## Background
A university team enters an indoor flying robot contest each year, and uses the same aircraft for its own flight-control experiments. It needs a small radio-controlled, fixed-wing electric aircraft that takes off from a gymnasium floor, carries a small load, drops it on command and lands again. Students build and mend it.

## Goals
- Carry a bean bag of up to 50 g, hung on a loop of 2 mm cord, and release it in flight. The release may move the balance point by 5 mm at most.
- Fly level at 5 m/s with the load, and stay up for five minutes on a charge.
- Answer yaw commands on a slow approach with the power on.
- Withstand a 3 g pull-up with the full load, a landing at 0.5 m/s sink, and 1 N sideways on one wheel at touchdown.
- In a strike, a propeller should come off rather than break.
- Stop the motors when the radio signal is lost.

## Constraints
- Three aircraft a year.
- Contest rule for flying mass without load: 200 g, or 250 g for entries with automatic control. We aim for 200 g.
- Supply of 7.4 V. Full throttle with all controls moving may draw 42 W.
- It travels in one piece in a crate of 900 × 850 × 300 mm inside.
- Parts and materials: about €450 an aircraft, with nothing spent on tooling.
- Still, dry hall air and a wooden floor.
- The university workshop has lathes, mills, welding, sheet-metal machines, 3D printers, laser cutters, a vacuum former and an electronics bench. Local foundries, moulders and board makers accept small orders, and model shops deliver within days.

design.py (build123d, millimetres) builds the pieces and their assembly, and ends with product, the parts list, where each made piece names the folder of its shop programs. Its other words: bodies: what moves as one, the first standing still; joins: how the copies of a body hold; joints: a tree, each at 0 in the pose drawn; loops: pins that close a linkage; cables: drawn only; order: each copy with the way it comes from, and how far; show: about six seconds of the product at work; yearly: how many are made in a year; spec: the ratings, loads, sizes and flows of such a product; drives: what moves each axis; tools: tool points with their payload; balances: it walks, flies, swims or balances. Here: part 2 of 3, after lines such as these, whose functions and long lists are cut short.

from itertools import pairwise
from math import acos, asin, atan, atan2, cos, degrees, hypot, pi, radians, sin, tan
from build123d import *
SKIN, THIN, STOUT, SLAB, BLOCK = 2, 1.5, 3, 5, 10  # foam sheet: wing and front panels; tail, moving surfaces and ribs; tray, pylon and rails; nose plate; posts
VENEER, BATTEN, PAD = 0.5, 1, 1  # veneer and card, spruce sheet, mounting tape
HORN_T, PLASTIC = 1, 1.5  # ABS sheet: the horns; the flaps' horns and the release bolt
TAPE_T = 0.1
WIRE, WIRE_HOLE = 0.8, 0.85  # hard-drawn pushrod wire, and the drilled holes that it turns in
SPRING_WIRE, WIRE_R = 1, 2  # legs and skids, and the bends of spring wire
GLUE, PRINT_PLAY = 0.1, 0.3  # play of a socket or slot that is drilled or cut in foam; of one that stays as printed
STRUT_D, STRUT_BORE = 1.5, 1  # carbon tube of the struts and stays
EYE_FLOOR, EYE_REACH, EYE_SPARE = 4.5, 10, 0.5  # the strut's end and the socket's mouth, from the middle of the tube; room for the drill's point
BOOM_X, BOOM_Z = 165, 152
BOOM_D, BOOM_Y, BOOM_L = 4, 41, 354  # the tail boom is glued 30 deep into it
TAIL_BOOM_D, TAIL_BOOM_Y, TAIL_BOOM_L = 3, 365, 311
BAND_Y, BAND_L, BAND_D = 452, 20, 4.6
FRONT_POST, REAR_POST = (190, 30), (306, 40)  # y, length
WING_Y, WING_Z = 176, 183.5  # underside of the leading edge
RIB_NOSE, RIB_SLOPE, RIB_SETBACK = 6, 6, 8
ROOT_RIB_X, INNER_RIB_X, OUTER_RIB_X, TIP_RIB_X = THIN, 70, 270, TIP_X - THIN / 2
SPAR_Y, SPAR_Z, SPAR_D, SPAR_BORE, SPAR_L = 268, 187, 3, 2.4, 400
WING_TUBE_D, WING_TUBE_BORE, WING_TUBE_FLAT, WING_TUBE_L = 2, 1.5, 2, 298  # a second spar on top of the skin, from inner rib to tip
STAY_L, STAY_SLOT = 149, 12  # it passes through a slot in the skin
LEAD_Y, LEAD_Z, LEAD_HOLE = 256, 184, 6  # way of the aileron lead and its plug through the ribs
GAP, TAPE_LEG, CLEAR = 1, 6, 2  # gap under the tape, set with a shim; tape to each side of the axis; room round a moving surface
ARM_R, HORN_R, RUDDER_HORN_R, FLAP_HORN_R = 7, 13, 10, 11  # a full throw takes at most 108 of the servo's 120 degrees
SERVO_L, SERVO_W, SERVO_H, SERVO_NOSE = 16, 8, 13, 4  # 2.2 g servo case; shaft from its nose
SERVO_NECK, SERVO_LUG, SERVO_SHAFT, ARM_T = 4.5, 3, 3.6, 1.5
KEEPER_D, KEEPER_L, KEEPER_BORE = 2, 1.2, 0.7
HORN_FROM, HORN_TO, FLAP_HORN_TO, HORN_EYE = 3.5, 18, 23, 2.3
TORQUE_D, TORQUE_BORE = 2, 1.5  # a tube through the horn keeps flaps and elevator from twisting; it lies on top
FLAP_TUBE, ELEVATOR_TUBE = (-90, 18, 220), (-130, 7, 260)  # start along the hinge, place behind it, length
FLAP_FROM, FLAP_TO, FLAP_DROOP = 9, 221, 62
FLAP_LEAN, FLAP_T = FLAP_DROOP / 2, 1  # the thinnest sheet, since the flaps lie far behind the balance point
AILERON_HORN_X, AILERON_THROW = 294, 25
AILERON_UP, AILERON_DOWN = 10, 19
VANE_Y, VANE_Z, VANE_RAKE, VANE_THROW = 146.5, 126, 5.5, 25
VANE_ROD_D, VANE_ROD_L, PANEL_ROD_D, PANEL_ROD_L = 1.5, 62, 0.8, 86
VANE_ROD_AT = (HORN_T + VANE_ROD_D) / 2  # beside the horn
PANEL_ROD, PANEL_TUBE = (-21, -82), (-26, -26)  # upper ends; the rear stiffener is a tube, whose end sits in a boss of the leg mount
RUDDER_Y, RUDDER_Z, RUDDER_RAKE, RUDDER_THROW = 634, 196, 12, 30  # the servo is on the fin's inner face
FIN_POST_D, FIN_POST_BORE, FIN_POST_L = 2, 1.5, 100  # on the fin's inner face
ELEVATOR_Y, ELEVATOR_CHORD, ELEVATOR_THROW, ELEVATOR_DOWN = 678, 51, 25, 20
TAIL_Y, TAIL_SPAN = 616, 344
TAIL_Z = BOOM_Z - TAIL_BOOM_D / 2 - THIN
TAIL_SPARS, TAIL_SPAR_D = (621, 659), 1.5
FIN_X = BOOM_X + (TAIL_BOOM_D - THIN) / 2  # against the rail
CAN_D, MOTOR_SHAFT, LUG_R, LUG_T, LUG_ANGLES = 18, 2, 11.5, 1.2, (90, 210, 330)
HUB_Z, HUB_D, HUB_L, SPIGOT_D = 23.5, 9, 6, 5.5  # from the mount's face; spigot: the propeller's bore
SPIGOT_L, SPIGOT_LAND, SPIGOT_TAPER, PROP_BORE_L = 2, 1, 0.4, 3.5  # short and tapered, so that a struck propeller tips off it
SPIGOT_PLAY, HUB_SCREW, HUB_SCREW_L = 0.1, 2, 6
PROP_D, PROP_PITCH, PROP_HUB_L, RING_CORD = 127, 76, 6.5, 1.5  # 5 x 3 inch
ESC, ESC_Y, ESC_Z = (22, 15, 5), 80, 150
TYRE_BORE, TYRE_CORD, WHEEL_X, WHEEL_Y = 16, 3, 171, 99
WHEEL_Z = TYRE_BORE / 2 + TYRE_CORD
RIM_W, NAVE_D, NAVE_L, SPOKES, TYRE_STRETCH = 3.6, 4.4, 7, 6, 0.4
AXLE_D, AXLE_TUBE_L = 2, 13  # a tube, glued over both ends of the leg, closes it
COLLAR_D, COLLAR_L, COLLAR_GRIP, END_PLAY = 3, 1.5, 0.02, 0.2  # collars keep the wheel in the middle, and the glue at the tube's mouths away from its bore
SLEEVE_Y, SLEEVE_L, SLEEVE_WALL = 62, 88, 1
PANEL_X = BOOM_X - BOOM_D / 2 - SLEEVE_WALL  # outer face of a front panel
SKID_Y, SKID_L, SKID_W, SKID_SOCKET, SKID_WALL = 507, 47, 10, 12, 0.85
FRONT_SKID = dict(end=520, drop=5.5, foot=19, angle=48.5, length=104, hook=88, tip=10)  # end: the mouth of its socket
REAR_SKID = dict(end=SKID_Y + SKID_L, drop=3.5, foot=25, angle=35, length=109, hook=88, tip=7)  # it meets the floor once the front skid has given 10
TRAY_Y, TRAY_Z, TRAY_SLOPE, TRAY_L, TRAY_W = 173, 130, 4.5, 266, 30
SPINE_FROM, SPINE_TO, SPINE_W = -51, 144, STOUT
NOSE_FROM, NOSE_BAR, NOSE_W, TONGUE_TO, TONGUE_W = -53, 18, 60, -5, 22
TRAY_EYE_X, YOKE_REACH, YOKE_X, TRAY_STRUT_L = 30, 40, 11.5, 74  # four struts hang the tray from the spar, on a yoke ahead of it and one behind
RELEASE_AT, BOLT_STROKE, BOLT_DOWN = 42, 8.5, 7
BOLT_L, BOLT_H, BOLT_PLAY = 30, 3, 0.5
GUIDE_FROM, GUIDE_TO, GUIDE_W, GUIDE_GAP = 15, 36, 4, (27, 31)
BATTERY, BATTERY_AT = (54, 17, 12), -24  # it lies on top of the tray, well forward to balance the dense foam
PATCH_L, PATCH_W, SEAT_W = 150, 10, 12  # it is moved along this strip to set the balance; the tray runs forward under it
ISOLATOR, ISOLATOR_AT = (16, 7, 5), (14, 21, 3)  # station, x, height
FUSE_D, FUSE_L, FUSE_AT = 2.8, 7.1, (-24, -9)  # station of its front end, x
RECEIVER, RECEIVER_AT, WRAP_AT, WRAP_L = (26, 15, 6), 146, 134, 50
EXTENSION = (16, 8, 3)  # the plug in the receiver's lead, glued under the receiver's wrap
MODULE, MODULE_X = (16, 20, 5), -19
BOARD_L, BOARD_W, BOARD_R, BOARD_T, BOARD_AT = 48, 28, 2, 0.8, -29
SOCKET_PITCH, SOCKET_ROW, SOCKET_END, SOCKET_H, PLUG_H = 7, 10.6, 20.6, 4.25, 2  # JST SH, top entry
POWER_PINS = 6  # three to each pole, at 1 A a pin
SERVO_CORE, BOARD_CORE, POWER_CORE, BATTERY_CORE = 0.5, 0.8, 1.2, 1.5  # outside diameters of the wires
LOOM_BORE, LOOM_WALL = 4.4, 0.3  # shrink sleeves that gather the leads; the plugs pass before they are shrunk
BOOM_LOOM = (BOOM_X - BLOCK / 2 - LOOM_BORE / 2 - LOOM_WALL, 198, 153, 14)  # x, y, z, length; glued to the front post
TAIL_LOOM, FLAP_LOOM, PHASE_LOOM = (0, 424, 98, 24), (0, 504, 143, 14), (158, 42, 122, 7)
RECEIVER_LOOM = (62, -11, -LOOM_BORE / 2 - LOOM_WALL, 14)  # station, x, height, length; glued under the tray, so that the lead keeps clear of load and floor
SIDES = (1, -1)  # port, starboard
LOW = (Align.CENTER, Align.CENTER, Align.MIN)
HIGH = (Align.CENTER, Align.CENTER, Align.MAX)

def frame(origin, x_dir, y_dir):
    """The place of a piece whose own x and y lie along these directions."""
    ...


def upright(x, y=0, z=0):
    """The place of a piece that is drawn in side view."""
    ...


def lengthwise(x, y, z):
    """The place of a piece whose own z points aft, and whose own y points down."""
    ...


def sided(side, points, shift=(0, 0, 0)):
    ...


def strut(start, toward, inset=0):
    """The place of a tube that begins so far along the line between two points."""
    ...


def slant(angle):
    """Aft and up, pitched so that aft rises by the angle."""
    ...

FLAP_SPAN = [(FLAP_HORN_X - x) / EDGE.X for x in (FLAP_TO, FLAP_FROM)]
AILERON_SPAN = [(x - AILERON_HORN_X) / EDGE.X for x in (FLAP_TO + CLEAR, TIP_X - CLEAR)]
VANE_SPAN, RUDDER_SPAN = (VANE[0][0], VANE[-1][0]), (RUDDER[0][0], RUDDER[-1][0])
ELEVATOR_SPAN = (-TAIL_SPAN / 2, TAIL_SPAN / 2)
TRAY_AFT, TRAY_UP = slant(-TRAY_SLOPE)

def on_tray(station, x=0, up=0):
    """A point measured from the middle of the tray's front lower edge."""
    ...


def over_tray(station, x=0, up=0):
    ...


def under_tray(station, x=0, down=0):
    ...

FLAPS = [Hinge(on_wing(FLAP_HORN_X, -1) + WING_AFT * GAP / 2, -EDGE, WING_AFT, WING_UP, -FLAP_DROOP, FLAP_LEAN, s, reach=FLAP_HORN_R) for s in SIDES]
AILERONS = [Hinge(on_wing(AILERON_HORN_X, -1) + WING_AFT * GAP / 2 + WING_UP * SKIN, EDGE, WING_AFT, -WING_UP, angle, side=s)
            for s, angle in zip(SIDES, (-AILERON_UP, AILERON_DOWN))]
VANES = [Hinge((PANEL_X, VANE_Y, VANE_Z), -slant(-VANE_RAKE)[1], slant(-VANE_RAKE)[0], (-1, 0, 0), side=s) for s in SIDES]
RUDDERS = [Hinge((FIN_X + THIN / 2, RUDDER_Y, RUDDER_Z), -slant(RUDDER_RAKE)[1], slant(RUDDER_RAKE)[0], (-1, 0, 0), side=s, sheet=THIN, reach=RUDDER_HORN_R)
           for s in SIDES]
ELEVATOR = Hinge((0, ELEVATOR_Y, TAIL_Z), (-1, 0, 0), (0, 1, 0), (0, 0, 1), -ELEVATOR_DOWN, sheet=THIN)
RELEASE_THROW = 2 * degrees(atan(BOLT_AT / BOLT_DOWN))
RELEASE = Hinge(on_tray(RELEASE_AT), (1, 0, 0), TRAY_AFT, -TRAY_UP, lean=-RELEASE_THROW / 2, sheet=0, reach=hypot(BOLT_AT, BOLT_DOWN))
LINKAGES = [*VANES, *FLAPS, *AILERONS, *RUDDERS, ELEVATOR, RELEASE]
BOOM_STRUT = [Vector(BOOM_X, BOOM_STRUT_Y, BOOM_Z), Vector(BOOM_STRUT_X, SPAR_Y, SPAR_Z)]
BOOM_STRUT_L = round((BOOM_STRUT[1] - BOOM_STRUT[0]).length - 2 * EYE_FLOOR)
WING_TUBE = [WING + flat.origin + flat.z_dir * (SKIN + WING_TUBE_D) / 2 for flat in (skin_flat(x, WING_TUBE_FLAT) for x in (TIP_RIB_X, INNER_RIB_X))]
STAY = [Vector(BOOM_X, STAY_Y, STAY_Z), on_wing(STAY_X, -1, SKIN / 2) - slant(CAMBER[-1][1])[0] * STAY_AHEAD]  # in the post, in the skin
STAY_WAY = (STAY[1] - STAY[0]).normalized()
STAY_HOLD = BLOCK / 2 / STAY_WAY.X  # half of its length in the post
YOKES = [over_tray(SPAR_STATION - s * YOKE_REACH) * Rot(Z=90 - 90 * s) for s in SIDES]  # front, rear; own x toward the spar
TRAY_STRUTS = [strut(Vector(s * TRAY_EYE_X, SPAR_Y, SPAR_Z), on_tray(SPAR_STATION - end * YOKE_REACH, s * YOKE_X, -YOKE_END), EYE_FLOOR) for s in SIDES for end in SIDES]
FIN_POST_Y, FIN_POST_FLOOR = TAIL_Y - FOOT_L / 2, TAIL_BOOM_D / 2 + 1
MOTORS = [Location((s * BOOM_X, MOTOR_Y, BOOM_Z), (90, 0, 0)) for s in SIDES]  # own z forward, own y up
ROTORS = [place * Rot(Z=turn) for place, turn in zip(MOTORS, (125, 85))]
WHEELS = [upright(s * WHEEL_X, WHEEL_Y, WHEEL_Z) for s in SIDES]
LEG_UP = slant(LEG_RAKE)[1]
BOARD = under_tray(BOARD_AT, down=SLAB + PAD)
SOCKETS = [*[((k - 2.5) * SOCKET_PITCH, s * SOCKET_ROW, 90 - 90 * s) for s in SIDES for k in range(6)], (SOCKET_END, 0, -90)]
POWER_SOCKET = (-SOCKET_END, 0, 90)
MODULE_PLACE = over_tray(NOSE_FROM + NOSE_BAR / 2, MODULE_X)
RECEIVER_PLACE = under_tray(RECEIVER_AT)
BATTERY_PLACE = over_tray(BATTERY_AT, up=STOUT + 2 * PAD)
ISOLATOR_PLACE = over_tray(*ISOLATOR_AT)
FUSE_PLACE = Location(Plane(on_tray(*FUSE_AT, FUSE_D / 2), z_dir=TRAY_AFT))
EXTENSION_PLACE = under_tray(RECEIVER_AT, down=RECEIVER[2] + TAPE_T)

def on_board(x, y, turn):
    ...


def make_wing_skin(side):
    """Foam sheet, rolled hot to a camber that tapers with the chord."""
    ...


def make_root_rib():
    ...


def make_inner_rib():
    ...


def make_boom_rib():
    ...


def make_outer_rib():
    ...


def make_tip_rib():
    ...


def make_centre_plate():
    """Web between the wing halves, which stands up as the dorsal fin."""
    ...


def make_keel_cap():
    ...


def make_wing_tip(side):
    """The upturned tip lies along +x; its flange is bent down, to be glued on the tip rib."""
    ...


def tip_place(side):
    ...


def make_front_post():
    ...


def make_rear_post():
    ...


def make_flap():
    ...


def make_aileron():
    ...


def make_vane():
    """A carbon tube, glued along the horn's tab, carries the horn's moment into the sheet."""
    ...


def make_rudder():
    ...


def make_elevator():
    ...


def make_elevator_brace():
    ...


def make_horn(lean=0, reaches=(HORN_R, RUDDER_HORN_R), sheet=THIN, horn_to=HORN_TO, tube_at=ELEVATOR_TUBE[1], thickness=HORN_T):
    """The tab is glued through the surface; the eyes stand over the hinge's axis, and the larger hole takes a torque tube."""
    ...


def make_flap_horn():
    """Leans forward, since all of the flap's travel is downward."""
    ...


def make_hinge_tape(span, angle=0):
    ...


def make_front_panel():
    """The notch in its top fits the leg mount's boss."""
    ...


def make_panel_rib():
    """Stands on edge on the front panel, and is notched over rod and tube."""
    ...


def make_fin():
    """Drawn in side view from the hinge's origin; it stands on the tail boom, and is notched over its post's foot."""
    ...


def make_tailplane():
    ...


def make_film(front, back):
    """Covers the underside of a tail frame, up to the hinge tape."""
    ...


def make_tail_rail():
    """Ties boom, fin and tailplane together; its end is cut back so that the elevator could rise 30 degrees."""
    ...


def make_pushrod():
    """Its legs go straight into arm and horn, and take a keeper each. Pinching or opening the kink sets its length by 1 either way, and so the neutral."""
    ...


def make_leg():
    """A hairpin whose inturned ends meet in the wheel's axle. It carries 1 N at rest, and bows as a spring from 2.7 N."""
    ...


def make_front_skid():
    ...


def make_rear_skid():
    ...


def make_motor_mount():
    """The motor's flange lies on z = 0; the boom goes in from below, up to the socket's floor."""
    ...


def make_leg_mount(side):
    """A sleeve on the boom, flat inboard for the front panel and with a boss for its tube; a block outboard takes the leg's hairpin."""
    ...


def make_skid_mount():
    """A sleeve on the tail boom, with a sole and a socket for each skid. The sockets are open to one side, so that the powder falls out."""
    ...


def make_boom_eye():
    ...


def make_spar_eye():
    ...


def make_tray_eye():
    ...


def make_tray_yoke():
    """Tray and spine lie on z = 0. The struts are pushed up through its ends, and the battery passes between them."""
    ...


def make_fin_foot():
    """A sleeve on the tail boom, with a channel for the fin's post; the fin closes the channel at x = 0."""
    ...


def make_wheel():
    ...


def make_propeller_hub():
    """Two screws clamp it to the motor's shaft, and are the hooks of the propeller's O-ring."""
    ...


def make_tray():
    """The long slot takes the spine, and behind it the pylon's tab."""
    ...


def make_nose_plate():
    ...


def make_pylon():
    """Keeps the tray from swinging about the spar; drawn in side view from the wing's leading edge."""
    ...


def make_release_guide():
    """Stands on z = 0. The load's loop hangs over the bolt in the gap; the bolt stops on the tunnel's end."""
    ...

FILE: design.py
def make_release_bolt():
    with BuildPart() as bolt:
        with BuildSketch() as outline:
            Rectangle(BOLT_L, BOLT_H, align=(Align.MIN, Align.CENTER))
            chamfer(outline.vertices().group_by(Axis.X)[-1], 0.7)
            Circle(HORN_EYE)
            Circle(WIRE_HOLE / 2, mode=Mode.SUBTRACT)
        extrude(amount=PLASTIC / 2, both=True)
    return bolt.part


def make_control_board():
    with BuildPart() as board:
        with BuildSketch():
            RectangleRounded(BOARD_L, BOARD_W, BOARD_R)
        extrude(amount=BOARD_T)
    return board.part


# ================================================================ bought parts
def make_tube(d, length, bore=0):
    with BuildPart() as tube:
        with BuildSketch():
            Circle(d / 2)
            if bore:
                Circle(bore / 2, mode=Mode.SUBTRACT)
        extrude(amount=length)
    return tube.part


def make_loom(loom):
    return make_tube(LOOM_BORE + 2 * LOOM_WALL, loom[3], LOOM_BORE)


def make_block(length, width, height, edge=0):
    with BuildPart() as block:
        Box(length, width, height, align=LOW)
        if edge:
            fillet(block.edges().filter_by(Axis.X), edge)
    return block.part


def make_wrap():
    """A band of tape from edge to edge of the tray, which holds the receiver under it."""
    edge, foot, depth = TRAY_W / 2, RECEIVER[1] / 2, RECEIVER[2]
    inside = [(edge, -STOUT), (edge, 0), (foot, depth), (-foot, depth), (-edge, 0), (-edge, -STOUT)]
    outside = [(x + TAPE_T * x / abs(x), z + TAPE_T * (z >= 0)) for x, z in inside]
    with BuildPart() as wrap:
        with BuildSketch(Plane.YZ):
            Polygon(*inside, *outside[::-1], align=None)
        extrude(amount=WRAP_L / 2, both=True)
    return wrap.part


def make_battery_patch():
    """The hook strip on the tray, and the loop strip that is stuck under the battery."""
    with BuildPart() as patch:
        with Locations((SPINE_FROM + PATCH_L / 2, 0, 0)):
            Box(PATCH_L, PATCH_W, PAD, align=LOW)
        with Locations((BATTERY_AT, 0, PAD)):
            Box(BATTERY[0], PATCH_W, PAD, align=LOW)
    return patch.part


def make_spine():
    with BuildPart() as spine:
        with BuildSketch():
            Rectangle(SPINE_W, SPINE_W)
            Circle(1, mode=Mode.SUBTRACT)
        extrude(amount=SPINE_TO - SPINE_FROM)
    return spine.part


def make_servo_case():
    """The shaft is z; z = 0 is the middle of the arm."""
    middle = SERVO_L / 2 - SERVO_NOSE
    with BuildPart() as case:
        with Locations((middle, 0, -SERVO_NECK)):
            Box(SERVO_L, SERVO_W, SERVO_H, align=HIGH)
        fillet(case.edges().filter_by(Axis.Z), 0.6)
        with BuildSketch(Plane.XY.offset(-SERVO_NECK)):  # gear cover
            Circle(SERVO_W / 2 - 0.3)
            with Locations((4.5, 0)):
                Circle(2.2)
        extrude(amount=2.5)
        with BuildSketch(Plane.XY.offset(-SERVO_NECK - 3)):  # mounting lugs
            with Locations((middle, 0)):
                RectangleRounded(SERVO_L + 2 * SERVO_LUG, SERVO_W - 2, 1)
                with GridLocations(SERVO_L + SERVO_LUG, 0, 2, 1):
                    Circle(0.8, mode=Mode.SUBTRACT)
        extrude(amount=-1)
        Cylinder(SERVO_SHAFT / 2 + 0.05, SERVO_NECK + 2, align=HIGH, mode=Mode.SUBTRACT)
    return case.part


def make_servo_arm():
    with BuildPart() as arm:
        with BuildSketch():
            Circle(2.8)
            Polygon((0, -2.4), (ARM_R, -1.7), (ARM_R, 1.7), (0, 2.4), align=None)
            with Locations((ARM_R, 0)):
                Circle(1.7)
            with Locations(*[(ARM_R - 2.2 * k, 0) for k in range(2)]):
                Circle(WIRE_HOLE / 2, mode=Mode.SUBTRACT)
        extrude(amount=ARM_T / 2, both=True)
        Cylinder(2.8, SERVO_NECK - 2.6, align=HIGH)
        Cylinder(SERVO_SHAFT / 2, SERVO_NECK + 1.9, align=HIGH)
        Cylinder(1.5, ARM_T / 2 + 0.7, align=LOW)  # head of the arm's screw
    return arm.part


def make_motor_stator():
    with BuildPart() as stator:
        with BuildSketch():
            Circle(7)
            with PolarLocations(LUG_R / 2, 3, LUG_ANGLES[0]):
                SlotCenterToCenter(LUG_R, 5)
            with PolarLocations(LUG_R, 3, LUG_ANGLES[0]):
                Circle(1.2, mode=Mode.SUBTRACT)
        extrude(amount=LUG_T)
        Cylinder(7, 5, align=LOW)
        Cylinder(3, 17, align=LOW)  # bearing tube
        with BuildSketch(Plane.XY.offset(7)):  # nine wound teeth
            with PolarLocations(4.6, 9):
                Rectangle(4.2, 1.6)
            with PolarLocations(6.3, 9):
                Rectangle(0.8, 3.4)
        extrude(amount=8)
        Cylinder(MOTOR_SHAFT / 2 + 0.02, 17, align=LOW, mode=Mode.SUBTRACT)
        Cylinder(2.2, 2, align=LOW, mode=Mode.SUBTRACT)
    return stator.part


def make_motor_rotor():
    """The bell with its shaft and circlip."""
    r = CAN_D / 2
    with BuildPart() as rotor:
        with BuildSketch(Plane.XZ):
            Polygon((0, 0.5), (1.8, 0.5), (1.8, 1.9), (MOTOR_SHAFT / 2, 1.9), (MOTOR_SHAFT / 2, 17.1), (3, 17.1), (3, 19), (r - 2, 18), (r - 1, 15), (r, 15),
                    (r, 19), (r - 3, 22), (3, 22.5), (3, HUB_Z), (MOTOR_SHAFT / 2, HUB_Z), (MOTOR_SHAFT / 2, HUB_Z + HUB_L + SPIGOT_L), (0, HUB_Z + HUB_L + SPIGOT_L), align=None)
        revolve(axis=Axis.Z)
        with Locations((0, 0, 17.5)), PolarLocations(5.3, 5):
            Cylinder(1.5, 6, align=LOW, mode=Mode.SUBTRACT)
    return rotor.part


def make_motor_can():
    """The steel ring with its twelve magnets."""
    with BuildPart() as can:
        with BuildSketch(Plane.XY.offset(6)):
            Circle(CAN_D / 2)
            Circle(CAN_D / 2 - 0.8, mode=Mode.SUBTRACT)
            with PolarLocations(CAN_D / 2 - 1.2, 12):
                Rectangle(1.2, 3)
        extrude(amount=9)
    return can.part


def blade_section(turn, r, chord, thickness):
    angle = min(degrees(atan(PROP_PITCH / (2 * pi * r))), 36)
    with BuildSketch(Plane.YZ.rotated((0, 0, turn)).offset(r)) as section:
        with BuildLine():
            at = lambda along, up: Vector(0, PROP_HUB_L / 2) + Vector(along * chord / 2, up).rotate(Axis.Z, angle)
            ThreePointArc(at(1, 0), at(0, thickness - 0.3), at(-1, 0))
            Polyline(at(-1, 0), at(-1, -0.3), at(1, -0.3), at(1, 0))
        make_face()
    return section.sketch


def make_propeller():
    rows = [(3.5, 5, 2), (15, 9, 1.5), (27, 12.5, 1.2), (39, 13.5, 1), (51, 11.5, 0.8), (PROP_D / 2, 5, 0.5)]  # radius, chord, thickness
    with BuildPart() as propeller:
        Cylinder(HUB_D / 2, PROP_HUB_L, align=LOW, rotation=(0, 0, 90))
        for turn in (0, 180):
            loft([blade_section(turn, *row) for row in rows])
        Cylinder(SPIGOT_D / 2, PROP_BORE_L, align=LOW, mode=Mode.SUBTRACT)
    return propeller.part


def make_propeller_ring():
    """An O-ring, stretched from one screw over the propeller's boss to the other. It presses with about 11 N, and so passes three times the motor's peak torque."""
    c = RING_CORD / 2
    out, wide, top, hook = HUB_D / 2 + c + 0.1, HUB_SCREW / 2 + c - 0.05, HUB_L / 2 + PROP_HUB_L + c - 0.05, 1.2
    with BuildPart() as ring:
        with BuildLine() as path:
            for s in SIDES:
                ThreePointArc((-wide, s * out, 0), (0, s * out, -wide), (wide, s * out, 0))
                FilletPolyline((s * wide, -out, 0), (s * wide, -out, top), (s * wide, out, top), (s * wide, out, 0), radius=hook)
        with BuildSketch(Plane((wide, out, 0))):
            Circle(c)
        sweep(path=path.wire())
    return ring.part


def make_tyre():
    with BuildPart() as tyre:
        Torus((TYRE_BORE + TYRE_CORD) / 2, TYRE_CORD / 2)
    return tyre.part


def make_screw(d, length, head_d, head_h):
    """A cross-recessed pan head screw."""
    with BuildPart() as screw:
        Cylinder(head_d / 2, head_h, align=LOW)
        fillet(screw.edges().group_by(Axis.Z)[-1], head_h / 2)
        Cylinder(d / 2, length, align=HIGH)
        with Locations((0, 0, head_h)), PolarLocations(0, 2, angular_range=180):
            Box(d, 0.5, 0.9, align=HIGH, mode=Mode.SUBTRACT)
    return screw.part


def make_socket(pins):
    """JST SH, top entry."""
    with BuildPart() as socket:
        Box(pins + 2, 2.9, SOCKET_H, align=LOW)
        with Locations((0, 0, SOCKET_H)):
            Box(pins + 0.8, 1.9, 3, align=HIGH, mode=Mode.SUBTRACT)
    return socket.part


def make_plug(pins):
    with BuildPart() as plug:
        with Locations((0, 0, SOCKET_H)):
            Box(pins + 2, 2.8, PLUG_H, align=LOW)
            Box(pins + 0.83, 1.93, 2.9, align=HIGH)  # tight in its socket
    return plug.part


if __name__ == "__main__":
    root_rib, inner_rib, boom_rib, outer_rib, tip_rib = make_root_rib(), make_inner_rib(), make_boom_rib(), make_outer_rib(), make_tip_rib()
    flap, aileron, vane, rudder = make_flap(), make_aileron(), make_vane(), make_rudder()
    front_post, rear_post, panel, fin, rail = make_front_post(), make_rear_post(), make_front_panel(), make_fin(), make_tail_rail()
    horn, flap_horn, pushrod, case, arm = make_horn(), make_flap_horn(), make_pushrod(), make_servo_case(), make_servo_arm()
    motor_mount, skid_mount, leg, wheel, tyre = make_motor_mount(), make_skid_mount(), make_leg(), make_wheel(), make_tyre()
    front_skid, rear_skid = make_front_skid(), make_rear_skid()
    stator, rotor, can, hub = make_motor_stator(), make_motor_rotor(), make_motor_can(), make_propeller_hub()
    propeller, ring = make_propeller(), make_propeller_ring()
    motor_screw, hub_screw = make_screw(2.2, 6.5, 4.2, 1.8), make_screw(HUB_SCREW, HUB_SCREW_L, 4, 1.6)
    boom, tail_boom = make_tube(BOOM_D, BOOM_L, TAIL_BOOM_D + 0.05), make_tube(TAIL_BOOM_D, TAIL_BOOM_L, 2.4)
    band, tail_spar = make_tube(BAND_D, BAND_L, TAIL_BOOM_D + 0.05), make_tube(TAIL_SPAR_D, TAIL_SPAN, 1)
    axle, flap_tube = make_tube(AXLE_D, AXLE_TUBE_L, SPRING_WIRE + GLUE), make_tube(TORQUE_D, FLAP_TUBE[2], TORQUE_BORE)
    vane_rod, panel_rod = make_tube(VANE_ROD_D, VANE_ROD_L, STRUT_BORE), make_tube(PANEL_ROD_D, PANEL_ROD_L)
    vane_tape, rudder_tape, flap_tape = make_hinge_tape(VANE_SPAN), make_hinge_tape(RUDDER_SPAN), make_hinge_tape(FLAP_SPAN, -FLAP_DROOP)
    boom_loom, phase_loom = make_loom(BOOM_LOOM), make_loom(PHASE_LOOM)
    boom_strut, tray_strut, stay, panel_tube = (make_tube(STRUT_D, length, STRUT_BORE) for length in (BOOM_STRUT_L, TRAY_STRUT_L, STAY_L, PANEL_ROD_L))
    wing_tube, fin_post = make_tube(WING_TUBE_D, WING_TUBE_L, WING_TUBE_BORE), make_tube(FIN_POST_D, FIN_POST_L, FIN_POST_BORE)
    boom_eye, spar_eye, tray_eye, yoke = make_boom_eye(), make_spar_eye(), make_tray_eye(), make_tray_yoke()
    fin_foot, panel_rib = make_fin_foot(), make_panel_rib()
    keeper, collar = make_tube(KEEPER_D, KEEPER_L, KEEPER_BORE), make_tube(COLLAR_D, COLLAR_L, AXLE_D - COLLAR_GRIP)
    esc, socket, plug = make_block(*ESC, 2), make_socket(3), make_plug(3)
    assembly = Compound(children=[
        upright(0, WING_Y, WING_Z) * make_centre_plate(),  # Centre plate-1
        Pos(0, WING_Y, WING_Z) * make_wing_skin(1),  # Port wing skin-1
        Pos(0, WING_Y, WING_Z) * make_wing_skin(-1),  # Starboard wing skin-1
        upright(ROOT_RIB_X, WING_Y, WING_Z) * root_rib,  # Port root rib-1
        upright(-ROOT_RIB_X, WING_Y, WING_Z) * root_rib,  # Starboard root rib-1
        upright(INNER_RIB_X, WING_Y, WING_Z) * inner_rib,  # Port inner rib-1
        upright(-INNER_RIB_X, WING_Y, WING_Z) * inner_rib,  # Starboard inner rib-1
        upright(BOOM_X, WING_Y, WING_Z) * boom_rib,  # Port boom rib-1
        upright(-BOOM_X, WING_Y, WING_Z) * boom_rib,  # Starboard boom rib-1
        upright(OUTER_RIB_X, WING_Y, WING_Z) * outer_rib,  # Port outer rib-1
        upright(-OUTER_RIB_X, WING_Y, WING_Z) * outer_rib,  # Starboard outer rib-1
        upright(TIP_RIB_X, WING_Y, WING_Z) * tip_rib,  # Port tip rib-1
        upright(-TIP_RIB_X, WING_Y, WING_Z) * tip_rib,  # Starboard tip rib-1
        tip_place(1) * make_wing_tip(1),  # Port wing tip-1
        tip_place(-1) * make_wing_tip(-1),  # Starboard wing tip-1
        upright(-SPAR_L / 2, SPAR_Y, SPAR_Z) * make_tube(SPAR_D, SPAR_L, SPAR_BORE),  # Spar-1
        *[strut(*sided(s, WING_TUBE)) * wing_tube for s in SIDES],  # Wing tube
        *[strut(*sided(s, STAY), -STAY_HOLD) * stay for s in SIDES],  # Stay
        frame(Vector(0, WING_Y, WING_Z) - slant(-RIB_SLOPE)[1] * VENEER / 2, slant(-RIB_SLOPE)[0], (-1, 0, 0)) * make_keel_cap(),  # Keel cap-1
        *[upright(s * BOOM_X, FRONT_POST[0], BOOM_Z) * front_post for s in SIDES],  # Front post
        *[upright(s * BOOM_X, REAR_POST[0], BOOM_Z) * rear_post for s in SIDES],  # Rear post
        *[lengthwise(s * BOOM_X, BOOM_Y, BOOM_Z) * boom for s in SIDES],  # Boom
        *[lengthwise(s * BOOM_X, TAIL_BOOM_Y, BOOM_Z) * tail_boom for s in SIDES],  # Tail boom
        *[lengthwise(s * BOOM_X, BAND_Y, BOOM_Z) * band for s in SIDES],  # Boom sleeve
        *[strut(*sided(s, BOOM_STRUT), EYE_FLOOR) * boom_strut for s in SIDES],  # Boom strut
        *[frame(low, (0, 1, 0), high - low) * boom_eye for low, high in (sided(s, BOOM_STRUT) for s in SIDES)],  # Boom eye
        *[frame(high, (low.X, 0, 0), low - high) * spar_eye for low, high in (sided(s, BOOM_STRUT) for s in SIDES)],  # Spar eye
        Pos(BOOM_X, SLEEVE_Y, BOOM_Z) * make_leg_mount(1),  # Port leg mount-1
        Pos(-BOOM_X, SLEEVE_Y, BOOM_Z) * make_leg_mount(-1),  # Starboard leg mount-1
        *[frame((s * WHEEL_X, WHEEL_Y, WHEEL_Z), (1, 0, 0), LEG_UP) * leg for s in SIDES],  # Leg
        *[place * Pos(Z=-AXLE_TUBE_L / 2) * axle for place in WHEELS],  # Axle
        *[place * wheel for place in WHEELS],  # Wheel
        *[place * Pos(Z=s * ((NAVE_L + COLLAR_L) / 2 + END_PLAY) - COLLAR_L / 2) * collar for place in WHEELS for s in SIDES],  # Axle collar
        *[place * tyre for place in WHEELS],  # Tyre
        *[Pos(s * BOOM_X, SKID_Y, BOOM_Z) * skid_mount for s in SIDES],  # Skid mount
        *[upright(s * BOOM_X, FRONT_SKID["end"], BOOM_Z - FRONT_SKID["drop"]) * front_skid for s in SIDES],  # Front skid
        *[upright(s * BOOM_X, REAR_SKID["end"], BOOM_Z - REAR_SKID["drop"]) * rear_skid for s in SIDES],  # Rear skid
        *[h.fixed() * panel for h in VANES],  # Front panel
        *[h.stiffener(PANEL_ROD, PANEL_ROD_D) * panel_rod for h in VANES],  # Panel rod
        *[h.stiffener(PANEL_TUBE, STRUT_D) * panel_tube for h in VANES],  # Panel tube
        *[h.rib() * panel_rib for h in VANES],  # Panel rib
        Pos(0, TAIL_Y, TAIL_Z + THIN / 2) * make_tailplane(),  # Tailplane-1
        Pos(0, ELEVATOR_Y, TAIL_Z - TAPE_T / 2) * make_film(TAIL_Y - ELEVATOR_Y, -TAPE_LEG),  # Tailplane film-1
        *[upright(-TAIL_SPAN / 2, y, TAIL_Z - TAPE_T - TAIL_SPAR_D / 2) * tail_spar for y in TAIL_SPARS],  # Tail spar
        *[upright(s * (BOOM_X + (TAIL_BOOM_D + STOUT) / 2), TAIL_Y, TAIL_Z + THIN) * rail for s in SIDES],  # Tail rail
        *[upright(s * FIN_X, RUDDER_Y, RUDDER_Z) * fin for s in SIDES],  # Fin
        *[Location((s * BOOM_X, FIN_POST_Y, BOOM_Z), 90 - 90 * s) * fin_foot for s in SIDES],  # Fin foot
        *[Pos(s * (BOOM_X - FIN_POST_D / 2), FIN_POST_Y, BOOM_Z + FIN_POST_FLOOR) * fin_post for s in SIDES],  # Fin post
        VANES[0].surface() * vane,  # Port vane-1
        VANES[1].surface() * vane,  # Starboard vane-1
        *[Location(Plane(h.on_surface(VANE_ROD_AT, HORN_FROM, THIN / 2), z_dir=h.chord)) * vane_rod for h in VANES],  # Vane rod
        FLAPS[0].surface(FLAP_T / 2) * flap,  # Port flap-1
        FLAPS[1].surface(FLAP_T / 2) * flap,  # Starboard flap-1
        *[h.tube(FLAP_TUBE, FLAP_T) * flap_tube for h in FLAPS],  # Flap tube
        AILERONS[0].surface() * aileron,  # Port aileron-1
        AILERONS[1].surface() * aileron,  # Starboard aileron-1
        *[h.surface() * rudder for h in RUDDERS],  # Rudder
        ELEVATOR.surface() * make_elevator(),  # Elevator-1
        ELEVATOR.surface(-TAPE_T / 2) * make_film(TAPE_LEG, ELEVATOR_CHORD),  # Elevator film-1
        ELEVATOR.surface(-TAPE_T - VENEER / 2) * make_elevator_brace(),  # Elevator brace-1
        ELEVATOR.tube(ELEVATOR_TUBE) * make_tube(TORQUE_D, ELEVATOR_TUBE[2], TORQUE_BORE),  # Elevator tube-1
        *[h.tape(VANE_SPAN) * vane_tape for h in VANES],  # Vane tape
        FLAPS[0].tape(FLAP_SPAN) * flap_tape,  # Port flap tape-1
        FLAPS[1].tape(FLAP_SPAN) * flap_tape,  # Starboard flap tape-1
        AILERONS[0].tape(AILERON_SPAN) * make_hinge_tape(AILERON_SPAN, -AILERON_UP),  # Port aileron tape-1
        AILERONS[1].tape(AILERON_SPAN) * make_hinge_tape(AILERON_SPAN, AILERON_DOWN),  # Starboard aileron tape-1
        *[h.tape(RUDDER_SPAN) * rudder_tape for h in RUDDERS],  # Rudder tape
        ELEVATOR.tape(ELEVATOR_SPAN) * make_hinge_tape(ELEVATOR_SPAN, -ELEVATOR_DOWN),  # Elevator tape-1
        *[h.horn() * horn for h in (*VANES, *AILERONS, *RUDDERS, ELEVATOR)],  # Horn
        *[h.horn() * flap_horn for h in FLAPS],  # Flap horn
        *[h.case() * case for h in LINKAGES[:-1]],  # Servo case
        *[h.arm() * arm for h in LINKAGES[:-1]],  # Servo arm
        RELEASE.case() * case,  # Release servo case-1
        RELEASE.arm() * arm,  # Release servo arm-1
        *[h.rod() * pushrod for h in LINKAGES],  # Pushrod
        *[place * keeper for h in LINKAGES for place in h.keepers(PLASTIC if h in (*FLAPS, RELEASE) else HORN_T)],  # Rod keeper
        *[place * motor_mount for place in MOTORS],  # Motor mount
        *[place * stator for place in MOTORS],  # Motor stator
        *[place * Rot(Z=a) * Pos(LUG_R, 0, LUG_T) * motor_screw for place in MOTORS for a in LUG_ANGLES],  # Motor screw
        *[place * rotor for place in ROTORS],  # Motor rotor
        *[place * can for place in ROTORS],  # Motor can
        *[place * Pos(Z=HUB_Z) * hub for place in ROTORS],  # Propeller hub
        *[place * Pos(Z=HUB_Z + HUB_L / 2) * Rot(X=90 * s) * Pos(Z=MOTOR_SHAFT / 2 + HUB_SCREW_L) * hub_screw for place in ROTORS for s in SIDES],  # Hub screw
        *[place * Pos(Z=HUB_Z + HUB_L) * propeller for place in ROTORS],  # Propeller
        *[place * Pos(Z=HUB_Z + HUB_L / 2) * ring for place in ROTORS],  # Propeller ring
        *[Location(Plane((s * (PANEL_X - SKIN), ESC_Y, ESC_Z), x_dir=(0, 1, 0), z_dir=(-s, 0, 0))) * esc for s in SIDES],  # Speed controller
        upright(0, WING_Y, WING_Z) * make_pylon(),  # Pylon-1
        *[frame((s * TRAY_EYE_X, SPAR_Y, SPAR_Z), (-s, 0, 0), -TRAY_UP) * tray_eye for s in SIDES],  # Tray eye
        *[place * tray_strut for place in TRAY_STRUTS],  # Tray strut
        *[place * yoke for place in YOKES],  # Tray yoke
        over_tray(0, up=STOUT / 2) * make_tray(),  # Tray-1
        Location(Plane(on_tray(SPINE_FROM, up=STOUT / 2), x_dir=(1, 0, 0), z_dir=TRAY_AFT)) * make_spine(),  # Spine-1
        over_tray(NOSE_FROM, up=-SLAB / 2) * make_nose_plate(),  # Nose plate-1
        under_tray(RELEASE_AT) * make_release_guide(),  # Release guide-1
        frame(RELEASE.horn_pin, TRAY_AFT, TRAY_UP) * make_release_bolt(),  # Release bolt-1
        over_tray(0, up=STOUT) * make_battery_patch(),  # Battery patch-1
        BATTERY_PLACE * make_block(*BATTERY, 3),  # Battery-1
        ISOLATOR_PLACE * make_block(*ISOLATOR, 1),  # Battery plug-1
        FUSE_PLACE * make_tube(FUSE_D, FUSE_L),  # Fuse-1
        RECEIVER_PLACE * make_block(*RECEIVER, 1),  # Receiver-1
        under_tray(WRAP_AT) * make_wrap(),  # Receiver wrap-1
        EXTENSION_PLACE * make_block(*EXTENSION, 0.5),  # Receiver plug-1
        MODULE_PLACE * make_block(*MODULE, 1),  # Power module-1
        under_tray(BOARD_AT, down=SLAB) * make_block(BOARD_L - 4, TONGUE_W, PAD),  # Board tape-1
        BOARD * make_control_board(),  # Control board-1
        *[on_board(*at) * socket for at in SOCKETS],  # Socket
        *[on_board(*at) * plug for at in SOCKETS],  # Plug
        on_board(*POWER_SOCKET) * make_socket(POWER_PINS),  # Power socket-1
        on_board(*POWER_SOCKET) * make_plug(POWER_PINS),  # Power plug-1
        *[lengthwise(s * BOOM_LOOM[0], *BOOM_LOOM[1:3]) * boom_loom for s in SIDES],  # Boom loom
        *[lengthwise(s * PHASE_LOOM[0], *PHASE_LOOM[1:3]) * phase_loom for s in SIDES],  # Phase loom
        lengthwise(*TAIL_LOOM[:3]) * make_loom(TAIL_LOOM),  # Tail loom-1
        lengthwise(*FLAP_LOOM[:3]) * make_loom(FLAP_LOOM),  # Flap loom-1
        Location(Plane(on_tray(*RECEIVER_LOOM[:3]), z_dir=TRAY_AFT)) * make_loom(RECEIVER_LOOM),  # Receiver loom-1
    ])


# ================================================================ leads
def lead(d, colours, *points):
    """Wires of these colours, laid together, through these points of the airframe."""
    points = [Vector(p) for p in points]
    steps = [(b - a).normalized() for a, b in pairwise(points)]
    ways = [(a + b).normalized() for a, b in pairwise([steps[0], *steps, steps[-1]])]
    across = [Plane(points[0], z_dir=ways[0]).x_dir]
    for way in ways[1:]:
        across.append((across[-1] - way * across[-1].dot(way)).normalized())
    lay = d / 2 / sin(pi / len(colours)) if len(colours) > 1 else 0
    turns = [2 * pi * n / len(colours) for n in range(len(colours))]
    return [{"d": d, "finish": colour, "through": [["frame", p + (u * cos(a) + way.cross(u) * sin(a)) * lay, way] for p, way, u in zip(points, ways, across)]}
            for colour, a in zip(colours, turns)]


def through(loom):
    """Points that lead straight aft through a sleeve."""
    x, y, z, length = loom
    return [(x, y + along, z) for along in (-3, 0, length, length + 3)]

def out_of(place, x, y, z, way):
    """A lead's first two points, as it leaves a part at x, y, z."""
    return [(place * Pos(Vector(x, y, z) + Vector(way) * reach)).position for reach in (0, 3)]


def from_plug(at):
    return out_of(on_board(*at), 0, 0, SOCKET_H + PLUG_H, (0, 0, 1))


def to_servo(h):
    return [p + h.out * SERVO_W / 4 for p in out_of(h.case(), SERVO_L / 2, 0, -SERVO_NECK - SERVO_H, (0, 0, -1))[::-1]]


def to_esc(side, end, dz):
    return [Vector(side * (PANEL_X - SKIN - ESC[2] / 2), ESC_Y + end * (ESC[0] / 2 + reach), ESC_Z + dz) for reach in (3, 0)]


BROWN, RED, ORANGE, YELLOW, BLUE, BLACK = "#4a2418 plastic", "#8c2a1c plastic", "#b86a30 plastic", "#d8b040 plastic", "#5068c0 plastic", "black plastic"
THREE_CORE, PAIR = (BROWN, RED, ORANGE), (RED, BLACK)
TO_BOOM = [(60, 153, 135), (130, 222, 150), (149, 228, 153), *through(BOOM_LOOM)[::-1]]
ALONG_TRAY = [(22, 186, 108), (29, 222, 110), (19, 285, 114), (17, 350, 111), (7, 388, 97)]
TO_TAIL = [*through(TAIL_LOOM), (0, 498, 97)]


def side_leads(k):
    """The leads of one side; its sockets, from the front: speed controller, vane, aileron, flap, rudder."""
    s, plugs = SIDES[k], [from_plug(at) for at in SOCKETS[6 * k:6 * k + 5]]
    aileron, flap = AILERONS[k], FLAPS[k]
    slack = [(14, 160, 106), (18, 182, 90), (24, 194, 53), (27, 226, 24), (29, 234, 45), (32, 218, 75)] if s < 0 else [(13, 152, 96), (17, 186, 66), (20, 212, 60), (28, 212, 84)]
    round_nose = [*leaving(MODULE_PLACE, MODULE, -7), on_tray(-57, -5, 3), on_tray(-56, 10, 3), on_tray(-48, 26, 3)]
    return [
        *lead(POWER_CORE, PAIR, *(round_nose if s > 0 else out_of(MODULE_PLACE, 0, MODULE[1] / 2, MODULE[2] / 2, (0, 1, 0))), *sided(s, [(42, 134, 138)]),
              *sided(s, [*TO_BOOM, (154.5, 150, 153), (154, 123, 153), (156, 105, 153)], (0, 0, 0.8)), *to_esc(s, 1, 3)),
        *lead(SERVO_CORE, (BROWN, ORANGE), *plugs[0], *sided(s, [(18, 126, 112), (34, 132, 119)]), *sided(s, [*TO_BOOM, (154, 150, 152), (153.5, 123, 150), (156, 105, 149)], (0.6, 0, -1.2)), *to_esc(s, 1, -3)),
        *lead(POWER_CORE, (RED, YELLOW, BLUE), *to_esc(s, -1, 0)[::-1], *sided(s, [(155, 57, 144), (157, 57, 130), *through(PHASE_LOOM)[::-1], (164, 34, 131)]),
              *out_of(MOTORS[k], 0, -7, 3.2, (0, -1, 0))[::-1]),
        *lead(SERVO_CORE, THREE_CORE, *plugs[1], *sided(s, [(18, 133, 111), (35, 138, 119)]), *sided(s, TO_BOOM, (-0.6, 0, -1.2)),
              *sided(s, [(152, 172, 151), (141, 146, 134), (141, 138, 108), (149, 136, 100)]), *to_servo(VANES[k])),
        *lead(SERVO_CORE, THREE_CORE, *plugs[2], *sided(s, [*slack, (35, 212, 125), (38, 240, 170), (55, LEAD_Y, LEAD_Z)]),
              *[(s * (x + d), LEAD_Y, LEAD_Z) for x in (INNER_RIB_X, BOOM_X, OUTER_RIB_X) for d in (-4, 4)],
              aileron.at(14, -30, 7), aileron.at(27, -22, 7), aileron.at(27, -12, 6.5), *to_servo(aileron)),
        *lead(SERVO_CORE, THREE_CORE, *plugs[3], *sided(s, [(13, 158, 105)]), *sided(s, ALONG_TRAY), *sided(s, [*TO_TAIL, (0, 528, 106), (0, 535, 126), *through(FLAP_LOOM)[::-1]], (0.7, 0, 0.9)),
              *sided(s, [(5, 498, 152), (5, 497, 176), (6, 484, 190), (14, 460, 194)]), flap.at(90, -12, 7), flap.at(50, -12, 8), *to_servo(flap)),
        *lead(SERVO_CORE, THREE_CORE, *plugs[4], *sided(s, [(14, 165, 106)]), *sided(s, ALONG_TRAY, (1, 0, -1)),
              *sided(s, [*TO_TAIL, (0, 560, 104), (0, 596, 141), (3, 613, 154)], (1.2, 0, -0.4)), *sided(s, [(20, 627, 153), (45, 630, 153), (125, 630, 153), (150, 631, 154), (159, 632, 162)]), *to_servo(RUDDERS[k])),
    ]


def ends(place, size, y=0):
    """A lead's last two points into the front of a block, and its first two out of the back."""
    front, back = (out_of(place, s * size[0] / 2, y, size[2] / 2, (s, 0, 0)) for s in (-1, 1))
    return front[::-1], back


def leaving(place, size, y=0):
    """A lead's first two points out of the front of a block."""
    return ends(place, size, y)[0][::-1]


def entering(place, size, y=0):
    """A lead's last two points into the back of a block."""
    return ends(place, size, y)[1][::-1]


# Rails. 7.4 V, 7.5 A: the protected battery, its plug (the isolator), a 10 A fuse in the red wire, the power module, both speed controllers
# (2.4 A each at full throttle, rated 6 A), three phases to each motor. 300 mAh lasts 2.5 minutes at full throttle and 7 in cruise.
# 5 V, 3 A: the power module's converter, six wires to the board's power socket, and from its sockets the receiver and ten servos (0.1 A moving, 0.3 A stalled).
# 3.3 V, 40 mA: the board's regulator, for controller, gyroscope and range sensor. The leads hang clear of that sensor's beam and of the falling load.
# Signals: receiver to the controller's serial input (115200 baud, timed by a 12 MHz resonator); a pulse from each of twelve sockets to its servo or speed controller.
# Stop: the receiver's throttle-cut channel, or a lost signal, makes the controller stop both motors.
# The controller's program, which also sets each servo's neutral and end points, is left out
CABLES = [
    *lead(BATTERY_CORE, PAIR, *ends(BATTERY_PLACE, BATTERY)[1], on_tray(22, -2, 11), on_tray(39, 1, 10), on_tray(45, 11, 10), on_tray(39, 20, 7), *entering(ISOLATOR_PLACE, ISOLATOR)),
    *lead(BATTERY_CORE, [RED], *leaving(ISOLATOR_PLACE, ISOLATOR, 1.3), on_tray(-2, 16, 2), on_tray(-2.5, 8, -1.2), on_tray(-2.5, -7, -1.2), on_tray(-6, -12.5, 1.5), *out_of(FUSE_PLACE, 0, 0, FUSE_L, (0, 0, 1))[::-1]),
    *lead(BATTERY_CORE, [RED], *out_of(FUSE_PLACE, 0, 0, 0, (0, 0, -1)), *entering(MODULE_PLACE, MODULE, -7)),
    *lead(BATTERY_CORE, [BLACK], *leaving(ISOLATOR_PLACE, ISOLATOR, -1.3), on_tray(-2, 19, 0), on_tray(-2.5, 10, -3), on_tray(-2.5, -10, -3), on_tray(-9, -17, 0), *entering(MODULE_PLACE, MODULE, 0)),
    *lead(BOARD_CORE, PAIR * (POWER_PINS // 2), *leaving(MODULE_PLACE, MODULE, 2), (-16, 112, 128), (-6, 110, 117), (-1, 116, 112), *from_plug(POWER_SOCKET)[::-1]),
    *side_leads(0),
    *side_leads(1),
    *lead(SERVO_CORE, THREE_CORE, *from_plug(SOCKETS[5]), (16, 171, 109), (25, 194, 114), (27, 204, 121), *to_servo(RELEASE)),
    *lead(SERVO_CORE, THREE_CORE, *from_plug(SOCKETS[11]), (-13, 171, 107), *sided(-1, ALONG_TRAY, (-0.5, 0, -1.4)), *sided(-1, [*TO_TAIL, (0, 560, 104), (0, 596, 143), (0, 613, 156)], (0, 0, -1.2)),
          (-12, 638, 155), (-26, 654, 155), (-27, 665, 155), *to_servo(ELEVATOR)),
    *lead(SERVO_CORE, THREE_CORE, *ends(RECEIVER_PLACE, RECEIVER)[1], on_tray(170, 0, -4.5), on_tray(174, 0, -10), on_tray(169, 0, -14.5), *entering(EXTENSION_PLACE, EXTENSION)),
    *lead(SERVO_CORE, THREE_CORE, *leaving(EXTENSION_PLACE, EXTENSION), on_tray(100, -8, -9), *[on_tray(RECEIVER_LOOM[0] + along, *RECEIVER_LOOM[1:3]) for along in (17, 14, 0, -3)],
          on_tray(33, -14, -13), (-7, 170, 104), *from_plug(SOCKETS[12])[::-1]),
    *[wire for n in (0, 1) for wire in lead(0.6, ["light grey plastic"], *leaving(RECEIVER_PLACE, RECEIVER, -4 - n),  # aerials
                                            on_tray(120, -4 - n, -3.5), on_tray(104, -6 - n, -3), on_tray(88, -17 - n, -2), on_tray(60, -21 - n, 3), (-18, 172, 141 + n),
                                            (-38, 146 + 3 * n, 144), (-62, 143 + 5 * n, 148), (-84 + 6 * n, 142 + 6 * n, 170 - 4 * n))],
]

# ================================================================ the product
WHITE, CREAM, CARBON = "#f2ecf0 plastic", "#f0d8a8 plastic", "#141414 plastic"
COLOURS = {"Port": "#b81c14 plastic", "Starboard": "#2c5cb8 plastic"}
SERVO = "hobby servo 2.2 g, 5 V, 0.02 N m, 120 degrees, with arm"
MOTOR = "brushless outrunner motor 1811, 2000 rpm/V, 7.4 V 20 W"
SURFACES = [  # body, its sheet, the fixed sheet, tape, horn, the stiffener glued to the horn, travel from neutral
    ("port vane", "Port vane-1", "Front panel-1", "Vane tape-1", "Horn-1", "Vane rod-1", (-VANE_THROW, VANE_THROW)),
    ("starboard vane", "Starboard vane-1", "Front panel-2", "Vane tape-2", "Horn-2", "Vane rod-2", (-VANE_THROW, VANE_THROW)),
    ("port flap", "Port flap-1", "Port wing skin-1", "Port flap tape-1", "Flap horn-1", "Flap tube-1", (-FLAP_DROOP, 0)),
    ("starboard flap", "Starboard flap-1", "Starboard wing skin-1", "Starboard flap tape-1", "Flap horn-2", "Flap tube-2", (-FLAP_DROOP, 0)),
    ("port aileron", "Port aileron-1", "Port wing skin-1", "Port aileron tape-1", "Horn-3", None, (-AILERON_THROW, AILERON_THROW)),
    ("starboard aileron", "Starboard aileron-1", "Starboard wing skin-1", "Starboard aileron tape-1", "Horn-4", None, (-AILERON_THROW, AILERON_THROW)),
    ("port rudder", "Rudder-1", "Fin-1", "Rudder tape-1", "Horn-5", None, (-RUDDER_THROW, RUDDER_THROW)),
    ("starboard rudder", "Rudder-2", "Fin-2", "Rudder tape-2", "Horn-6", None, (-RUDDER_THROW, RUDDER_THROW)),
    ("elevator", "Elevator-1", "Tailplane-1", "Elevator tape-1", "Horn-7", "Elevator tube-1", (-ELEVATOR_THROW, ELEVATOR_THROW)),
]
bodies, joins, joints, loops, drives, order = {"frame": []}, [], [], [], [], []


def made(name, material, finish, **more):
    return {name: {"folder": name.lower().replace(" ", "_"), "material": material, "finish": finish, **more}}


def coloured(name):
    """One foam shape, cut from red sheet for port and from blue for starboard."""
    return {f"{side} {name}": {"folder": name.replace(" ", "_"), "material": "foam", "finish": colour} for side, colour in COLOURS.items()}


def bought(name, what, finish, grams, **more):
    return {name: {"bought": what, "finish": finish, "grams": grams, **more}}


def tape_for(surface, finish, grams):
    return bought(f"{surface} tape", f"polyester hinge tape 12 x 0.04, cut for the {surface.lower()}", finish, grams, material="PET", flexible=True)


def fit(copy, way, travel, *glued_to):
    """One step of the assembly: the copy comes from that way, and is glued to these, with epoxy or, on a tape, by its own adhesive."""
    order.append({"put": copy if isinstance(copy, list) else [copy], "from": Vector(way), "travel": travel})
    glue(order[-1]["put"][0], *glued_to)


def build_aside(name, first, *steps):
    """Puts copies on the first one, each from its way and travel; the group is fitted as @name."""
    order.append({"group": name, "steps": [{"put": [first]}, *[{"put": [copy], "from": Vector(way), "travel": travel} for copy, way, travel in steps]]})


def glue(copy, *others):
    joins.extend([copy, other, "glue"] for other in others)


def hinge(name, on, moves, at, axis, **more):
    joints.append({"name": name, "type": "hinge", "on": on, "moves": moves, "at": at, "axis": axis, **more})


def linkage(n, name, h, case, arm, seat, follower, throw):
    """A servo, glued on its seat, and the nth pushrod from its arm to the follower."""
    rod, keepers = f"Pushrod-{n}", [f"Rod keeper-{2 * n - 1}", f"Rod keeper-{2 * n}"]
    bodies.update({f"{name} arm": [arm], f"{name} rod": [rod, *keepers]})
    hinge(f"{name} servo", "frame", f"{name} arm", h.shaft, h.axis, range=[h.servo(end) for end in throw])
    hinge(f"{name} rod", f"{name} arm", f"{name} rod", h.arm_pin, h.axis)
    loops.append({"between": [f"{name} rod", follower], "at": h.horn_pin, "axis": h.axis})
    # At full throttle and full throw the air asks 0.0067 N m of a vane's servo, 0.0063 of a flap's, and less of the others.
    drives.append({"joint": f"{name} servo", "by": [case, arm], "rated": 0.007, "peak": 0.02, "speed": 500})
    fit([case, arm], h.out, 20, seat)
    fit(rod, -h.along, 8)
    order.append({"put": keepers, "path": [h.along * (KEEPER_L + 0.5), h.out * 10]})
    joins.extend([keeper, rod, "press"] for keeper in keepers)


UP, DOWN, AHEAD, BEHIND = (0, 0, 1), (0, 0, -1), (0, -1, 0), (0, 1, 0)
order.append({"put": ["Centre plate-1"]})
fit("Spar-1", (1, 0, 0), SPAR_L, "Centre plate-1")
for n, (s, side) in enumerate(zip(SIDES, COLOURS), 1):  # the wing, then a boom with all that slides onto it
    out, skin, (low, high) = (s, 0, 0), f"{side} wing skin-1", sided(s, BOOM_STRUT)
    fit(f"{side} root rib-1", out, SPAR_L / 2, "Centre plate-1", "Spar-1")
    fit(f"Tray eye-{n}", out, SPAR_L / 2, "Spar-1")  # glued last, with its struts
    fit(f"{side} inner rib-1", out, SPAR_L / 2, "Spar-1")
    build_aside(f"{side} strut", f"Boom strut-{n}", (f"Boom eye-{n}", (low - high).normalized(), EYE_REACH), (f"Spar eye-{n}", (high - low).normalized(), EYE_REACH))
    fit(f"@{side} strut", out, SPAR_L / 2)
    glue(f"Spar eye-{n}", "Spar-1", f"Boom strut-{n}")
    fit(f"{side} boom rib-1", out, SPAR_L / 2, "Spar-1")
    fit(skin, UP, 80, "Centre plate-1", *[f"{side} {rib} rib-1" for rib in ("root", "inner", "boom")])
    fit(f"Wing tube-{n}", UP, 20, skin)
    fit(f"{side} outer rib-1", DOWN, 40, skin)
    fit(f"{side} tip rib-1", DOWN, 20, skin)
    fit(f"{side} wing tip-1", out, 20, f"{side} tip rib-1")
    fit(f"Front post-{n}", DOWN, 20, f"{side} boom rib-1", skin)
    fit(f"Rear post-{n}", DOWN, 20, f"{side} boom rib-1")
    fit(f"Boom-{n}", AHEAD, BOOM_L, f"Front post-{n}", f"Rear post-{n}")
    glue(f"Boom eye-{n}", f"Boom-{n}", f"Boom strut-{n}")
    fit(f"Stay-{n}", -sided(s, [STAY_WAY])[0], STAY_L + 2, f"Front post-{n}", skin)
    fit(f"Tail boom-{n}", BEHIND, 50, f"Boom-{n}")
    fit(f"Boom sleeve-{n}", BEHIND, TAIL_BOOM_L, f"Tail boom-{n}")
    fit(f"Skid mount-{n}", BEHIND, TAIL_BOOM_L, f"Tail boom-{n}")
    fit(f"Fin foot-{n}", BEHIND, TAIL_BOOM_L, f"Tail boom-{n}")
    fit(f"{side} leg mount-1", AHEAD, 130, f"Boom-{n}")
    fit(f"Motor mount-{n}", AHEAD, 30, f"Boom-{n}")
    fit(f"Front panel-{n}", (-s, 0, 0), 20, f"{side} leg mount-1")
    fit(f"Panel rod-{n}", (-s, 0, 0), 20, f"Front panel-{n}")
    fit(f"Panel tube-{n}", VANES[n - 1].along, PANEL_ROD_L, f"Front panel-{n}", f"{side} leg mount-1")
    fit(f"Panel rib-{n}", (-s, 0, 0), 20, f"Front panel-{n}", f"Servo case-{n}")
fit("Keel cap-1", -slant(-RIB_SLOPE)[1], 20, "Centre plate-1", "Port root rib-1", "Starboard root rib-1")
fit("Pylon-1", -slant(-RIB_SLOPE)[1], 20, "Keel cap-1", "Centre plate-1")
build_aside("tray", "Tray-1", *[(copy, -TRAY_UP, 20) for copy in ("Spine-1", "Tray yoke-1", "Tray yoke-2", "Nose plate-1")], ("Battery patch-1", TRAY_UP, 10))
fit("@tray", -TRAY_UP, 20)
glue("Spine-1", "Tray-1")
for copy in ("Tray yoke-1", "Tray yoke-2", "Nose plate-1", "Battery patch-1", "Pylon-1"):
    glue(copy, "Tray-1", "Spine-1")
for n, place in enumerate(TRAY_STRUTS):
    fit(f"Tray strut-{n + 1}", place.z_axis.direction, TRAY_STRUT_L + 2, f"Tray eye-{n // 2 + 1}", f"Tray yoke-{n % 2 + 1}")
build_aside("tailplane", "Tailplane-1", ("Tail rail-1", UP, 10), ("Tail rail-2", UP, 10))
fit("@tailplane", DOWN, 20)
fit("Tailplane film-1", DOWN, 20, "Tailplane-1")
for n in (1, 2):
    glue(f"Tail boom-{n}", "Tailplane-1", f"Tail rail-{n}")
    glue(f"Tail rail-{n}", "Tailplane-1")
    fit(f"Tail spar-{n}", DOWN, 20, "Tailplane film-1")
    fit(f"Fin post-{n}", UP, 20, f"Fin foot-{n}")
    fit(f"Fin-{n}", UP, 20, f"Tail boom-{n}", f"Tail rail-{n}", f"Fin foot-{n}", f"Fin post-{n}")
for n, (h, (name, sheet, fixed, tape, horn, stiffener, throw)) in enumerate(zip(LINKAGES, SURFACES), 1):
    bodies[name] = [sheet, horn]
    hinge(name, "frame", name, h.origin, h.axis, range=[end - h.angle for end in throw], flexes=tape)
    fit(tape, -h.normal if h.angle >= 0 else -h.out, 10, fixed)
    fit(sheet, h.chord, 60, tape)
    if h in (*FLAPS, ELEVATOR):
        build_aside(f"{name} horn", stiffener, (horn, h.along, TAIL_SPAN / 2))
        fit(f"@{name} horn", h.normal, 20)
    else:
        fit(horn, h.normal, 20)
    if h in VANES:
        fit(stiffener, -h.normal, 20)
    glue(horn, sheet)
    if stiffener:
        bodies[name].append(stiffener)
        glue(stiffener, sheet, horn)
    linkage(n, name, h, f"Servo case-{n}", f"Servo arm-{n}", fixed, name, throw)
fit("Elevator film-1", -ELEVATOR.normal, 20, "Elevator-1")
fit("Elevator brace-1", -ELEVATOR.normal, 20, "Elevator film-1")
bodies["elevator"] += ["Elevator film-1", "Elevator brace-1"]
fit("Release guide-1", DOWN, 20, "Tray-1", "Spine-1")
fit("Release bolt-1", -TRAY_AFT, 35)
bodies["bolt"] = ["Release bolt-1"]
joints.append({"name": "bolt", "type": "slide", "on": "frame", "moves": "bolt", "at": RELEASE.horn_pin, "axis": -TRAY_AFT, "range": [0, BOLT_STROKE]})
linkage(len(LINKAGES), "release", RELEASE, "Release servo case-1", "Release servo arm-1", "Tray-1", "bolt", (0, RELEASE_THROW))
fit("Power module-1", UP, 15, "Nose plate-1")
fit("Fuse-1", UP, 15, "Nose plate-1")
fit("Receiver-1", DOWN, 20, "Tray-1")
fit("Receiver wrap-1", DOWN, 20, "Tray-1", "Receiver-1")
fit("Receiver plug-1", DOWN, 20, "Receiver wrap-1")
fit("Board tape-1", DOWN, 20, "Nose plate-1")
CONNECTORS = [*[(f"Socket-{n}", f"Plug-{n}") for n in range(1, len(SOCKETS) + 1)], ("Power socket-1", "Power plug-1")]
build_aside("board", "Control board-1", *[(copy, -TRAY_UP, 10) for copy, _ in CONNECTORS])  # reflowed with its other parts, then programmed and tested on the bench
fit("@board", DOWN, 20)
glue("Control board-1", "Board tape-1")
for socket_copy, plug_copy in CONNECTORS:
    fit(plug_copy, -TRAY_UP, 10)
    joins += [[socket_copy, "Control board-1", "solder"], [plug_copy, socket_copy, "press"]]  # a plug holds by friction, and pulls out by hand
fit("Battery-1", UP, 10, "Battery patch-1")  # hook and loop, not glue: it peels off for charging, and holds about 20 N
fit("Battery plug-1", (1, 0, 0), 20)
fit("Tail loom-1", DOWN, 20)
fit("Flap loom-1", DOWN, 20)
fit("Receiver loom-1", DOWN, 20, "Tray-1")
for n, (s, side) in enumerate(zip(SIDES, COLOURS), 1):  # undercarriage and power plant
    wheel_body, rotor_body = f"{side.lower()} wheel", f"{side.lower()} propeller"
    fit(f"Front skid-{n}", BEHIND, SKID_SOCKET + 1, f"Skid mount-{n}")
    fit(f"Rear skid-{n}", BEHIND, SKID_SOCKET + 1, f"Skid mount-{n}")
    fit(f"Leg-{n}", -LEG_UP, 20, f"{side} leg mount-1")
    collars = [f"Axle collar-{2 * n - 1}", f"Axle collar-{2 * n}"]
    build_aside(wheel_body, f"Axle-{n}", (f"Wheel-{n}", (s, 0, 0), 30), (f"Tyre-{n}", (s, 0, 0), 30), *[(copy, (way, 0, 0), 10) for copy, way in zip(collars, SIDES)])
    fit(f"@{wheel_body}", BEHIND, 30)  # the leg is sprung open for it
    glue(f"Axle-{n}", f"Leg-{n}")
    joins += [[copy, f"Axle-{n}", "press"] for copy in collars]
    fit(f"Speed controller-{n}", (-s, 0, 0), 20, f"Front panel-{n}")
    fit(f"Boom loom-{n}", (-s, 0, 0), 20, f"Front post-{n}")
    fit(f"Phase loom-{n}", DOWN, 20)
    fit([f"Motor stator-{n}", f"Motor rotor-{n}", f"Motor can-{n}"], AHEAD, 20)
    for k in range(3):
        fit(f"Motor screw-{3 * n - k}", AHEAD, 40)
    fit(f"Propeller hub-{n}", AHEAD, 20)
    for k, way in zip((2 * n - 1, 2 * n), SIDES):
        fit(f"Hub screw-{k}", -way * ROTORS[n - 1].y_axis.direction, 15)  # set in threadlocker
    fit(f"Propeller-{n}", AHEAD, 20)
    order.append({"put": [f"Propeller ring-{n}"], "in_place": "opened"})
    joins.append([f"Tyre-{n}", f"Wheel-{n}", "snap"])  # stretched over the rim into its groove
    bodies[wheel_body] = [f"Wheel-{n}", f"Tyre-{n}"]
    bodies[rotor_body] = [*[f"{part}-{n}" for part in ("Motor rotor", "Motor can", "Propeller hub", "Propeller", "Propeller ring")], f"Hub screw-{2 * n - 1}", f"Hub screw-{2 * n}"]
    hinge(wheel_body, "frame", wheel_body, WHEELS[n - 1].position, (1, 0, 0))
    hinge(rotor_body, "frame", rotor_body, MOTORS[n - 1].position, AHEAD)
    drives.append({"joint": rotor_body, "by": [f"Motor stator-{n}", f"Motor rotor-{n}"], "rated": 0.01, "peak": 0.015, "speed": 66000})


def flying(turns, flaps, roll, pitch, yaw, drop=0):
    """Roll and yaw are to port, pitch is nose up.
    The vanes lie ahead of the balance point, and so turn against the rudders."""
    angles = [yaw, -yaw, -flaps, -flaps, -roll, roll, -yaw, yaw, pitch]
    return {"port propeller": 360 * turns, "starboard propeller": 360 * turns, "release servo": RELEASE.servo(drop * RELEASE_THROW),
            **{f"{surface[0]} servo": h.servo(angle) for surface, h, angle in zip(SURFACES, LINKAGES, angles)}}


# It flies level at 5 m/s with a lift coefficient of 0.9, on up to 2 N of thrust. The wing's mean chord is 257 and the neutral point lies at y = 257;
# it balances 5% of the chord ahead of that, at y = 244, over the load. The battery trims it up to 9 aft; a polystyrene build, from y = 220 to 232.
LOAD_POINT = on_tray(RELEASE_AT + sum(GUIDE_GAP) / 2, up=-BOLT_DOWN)
HUB_THREADS = [{"male": False, "d": HUB_SCREW, "pitch": 0.4, "from": [0, s * HUB_D / 2, HUB_L / 2], "to": [0, s * MOTOR_SHAFT / 2, HUB_L / 2]} for s in SIDES]
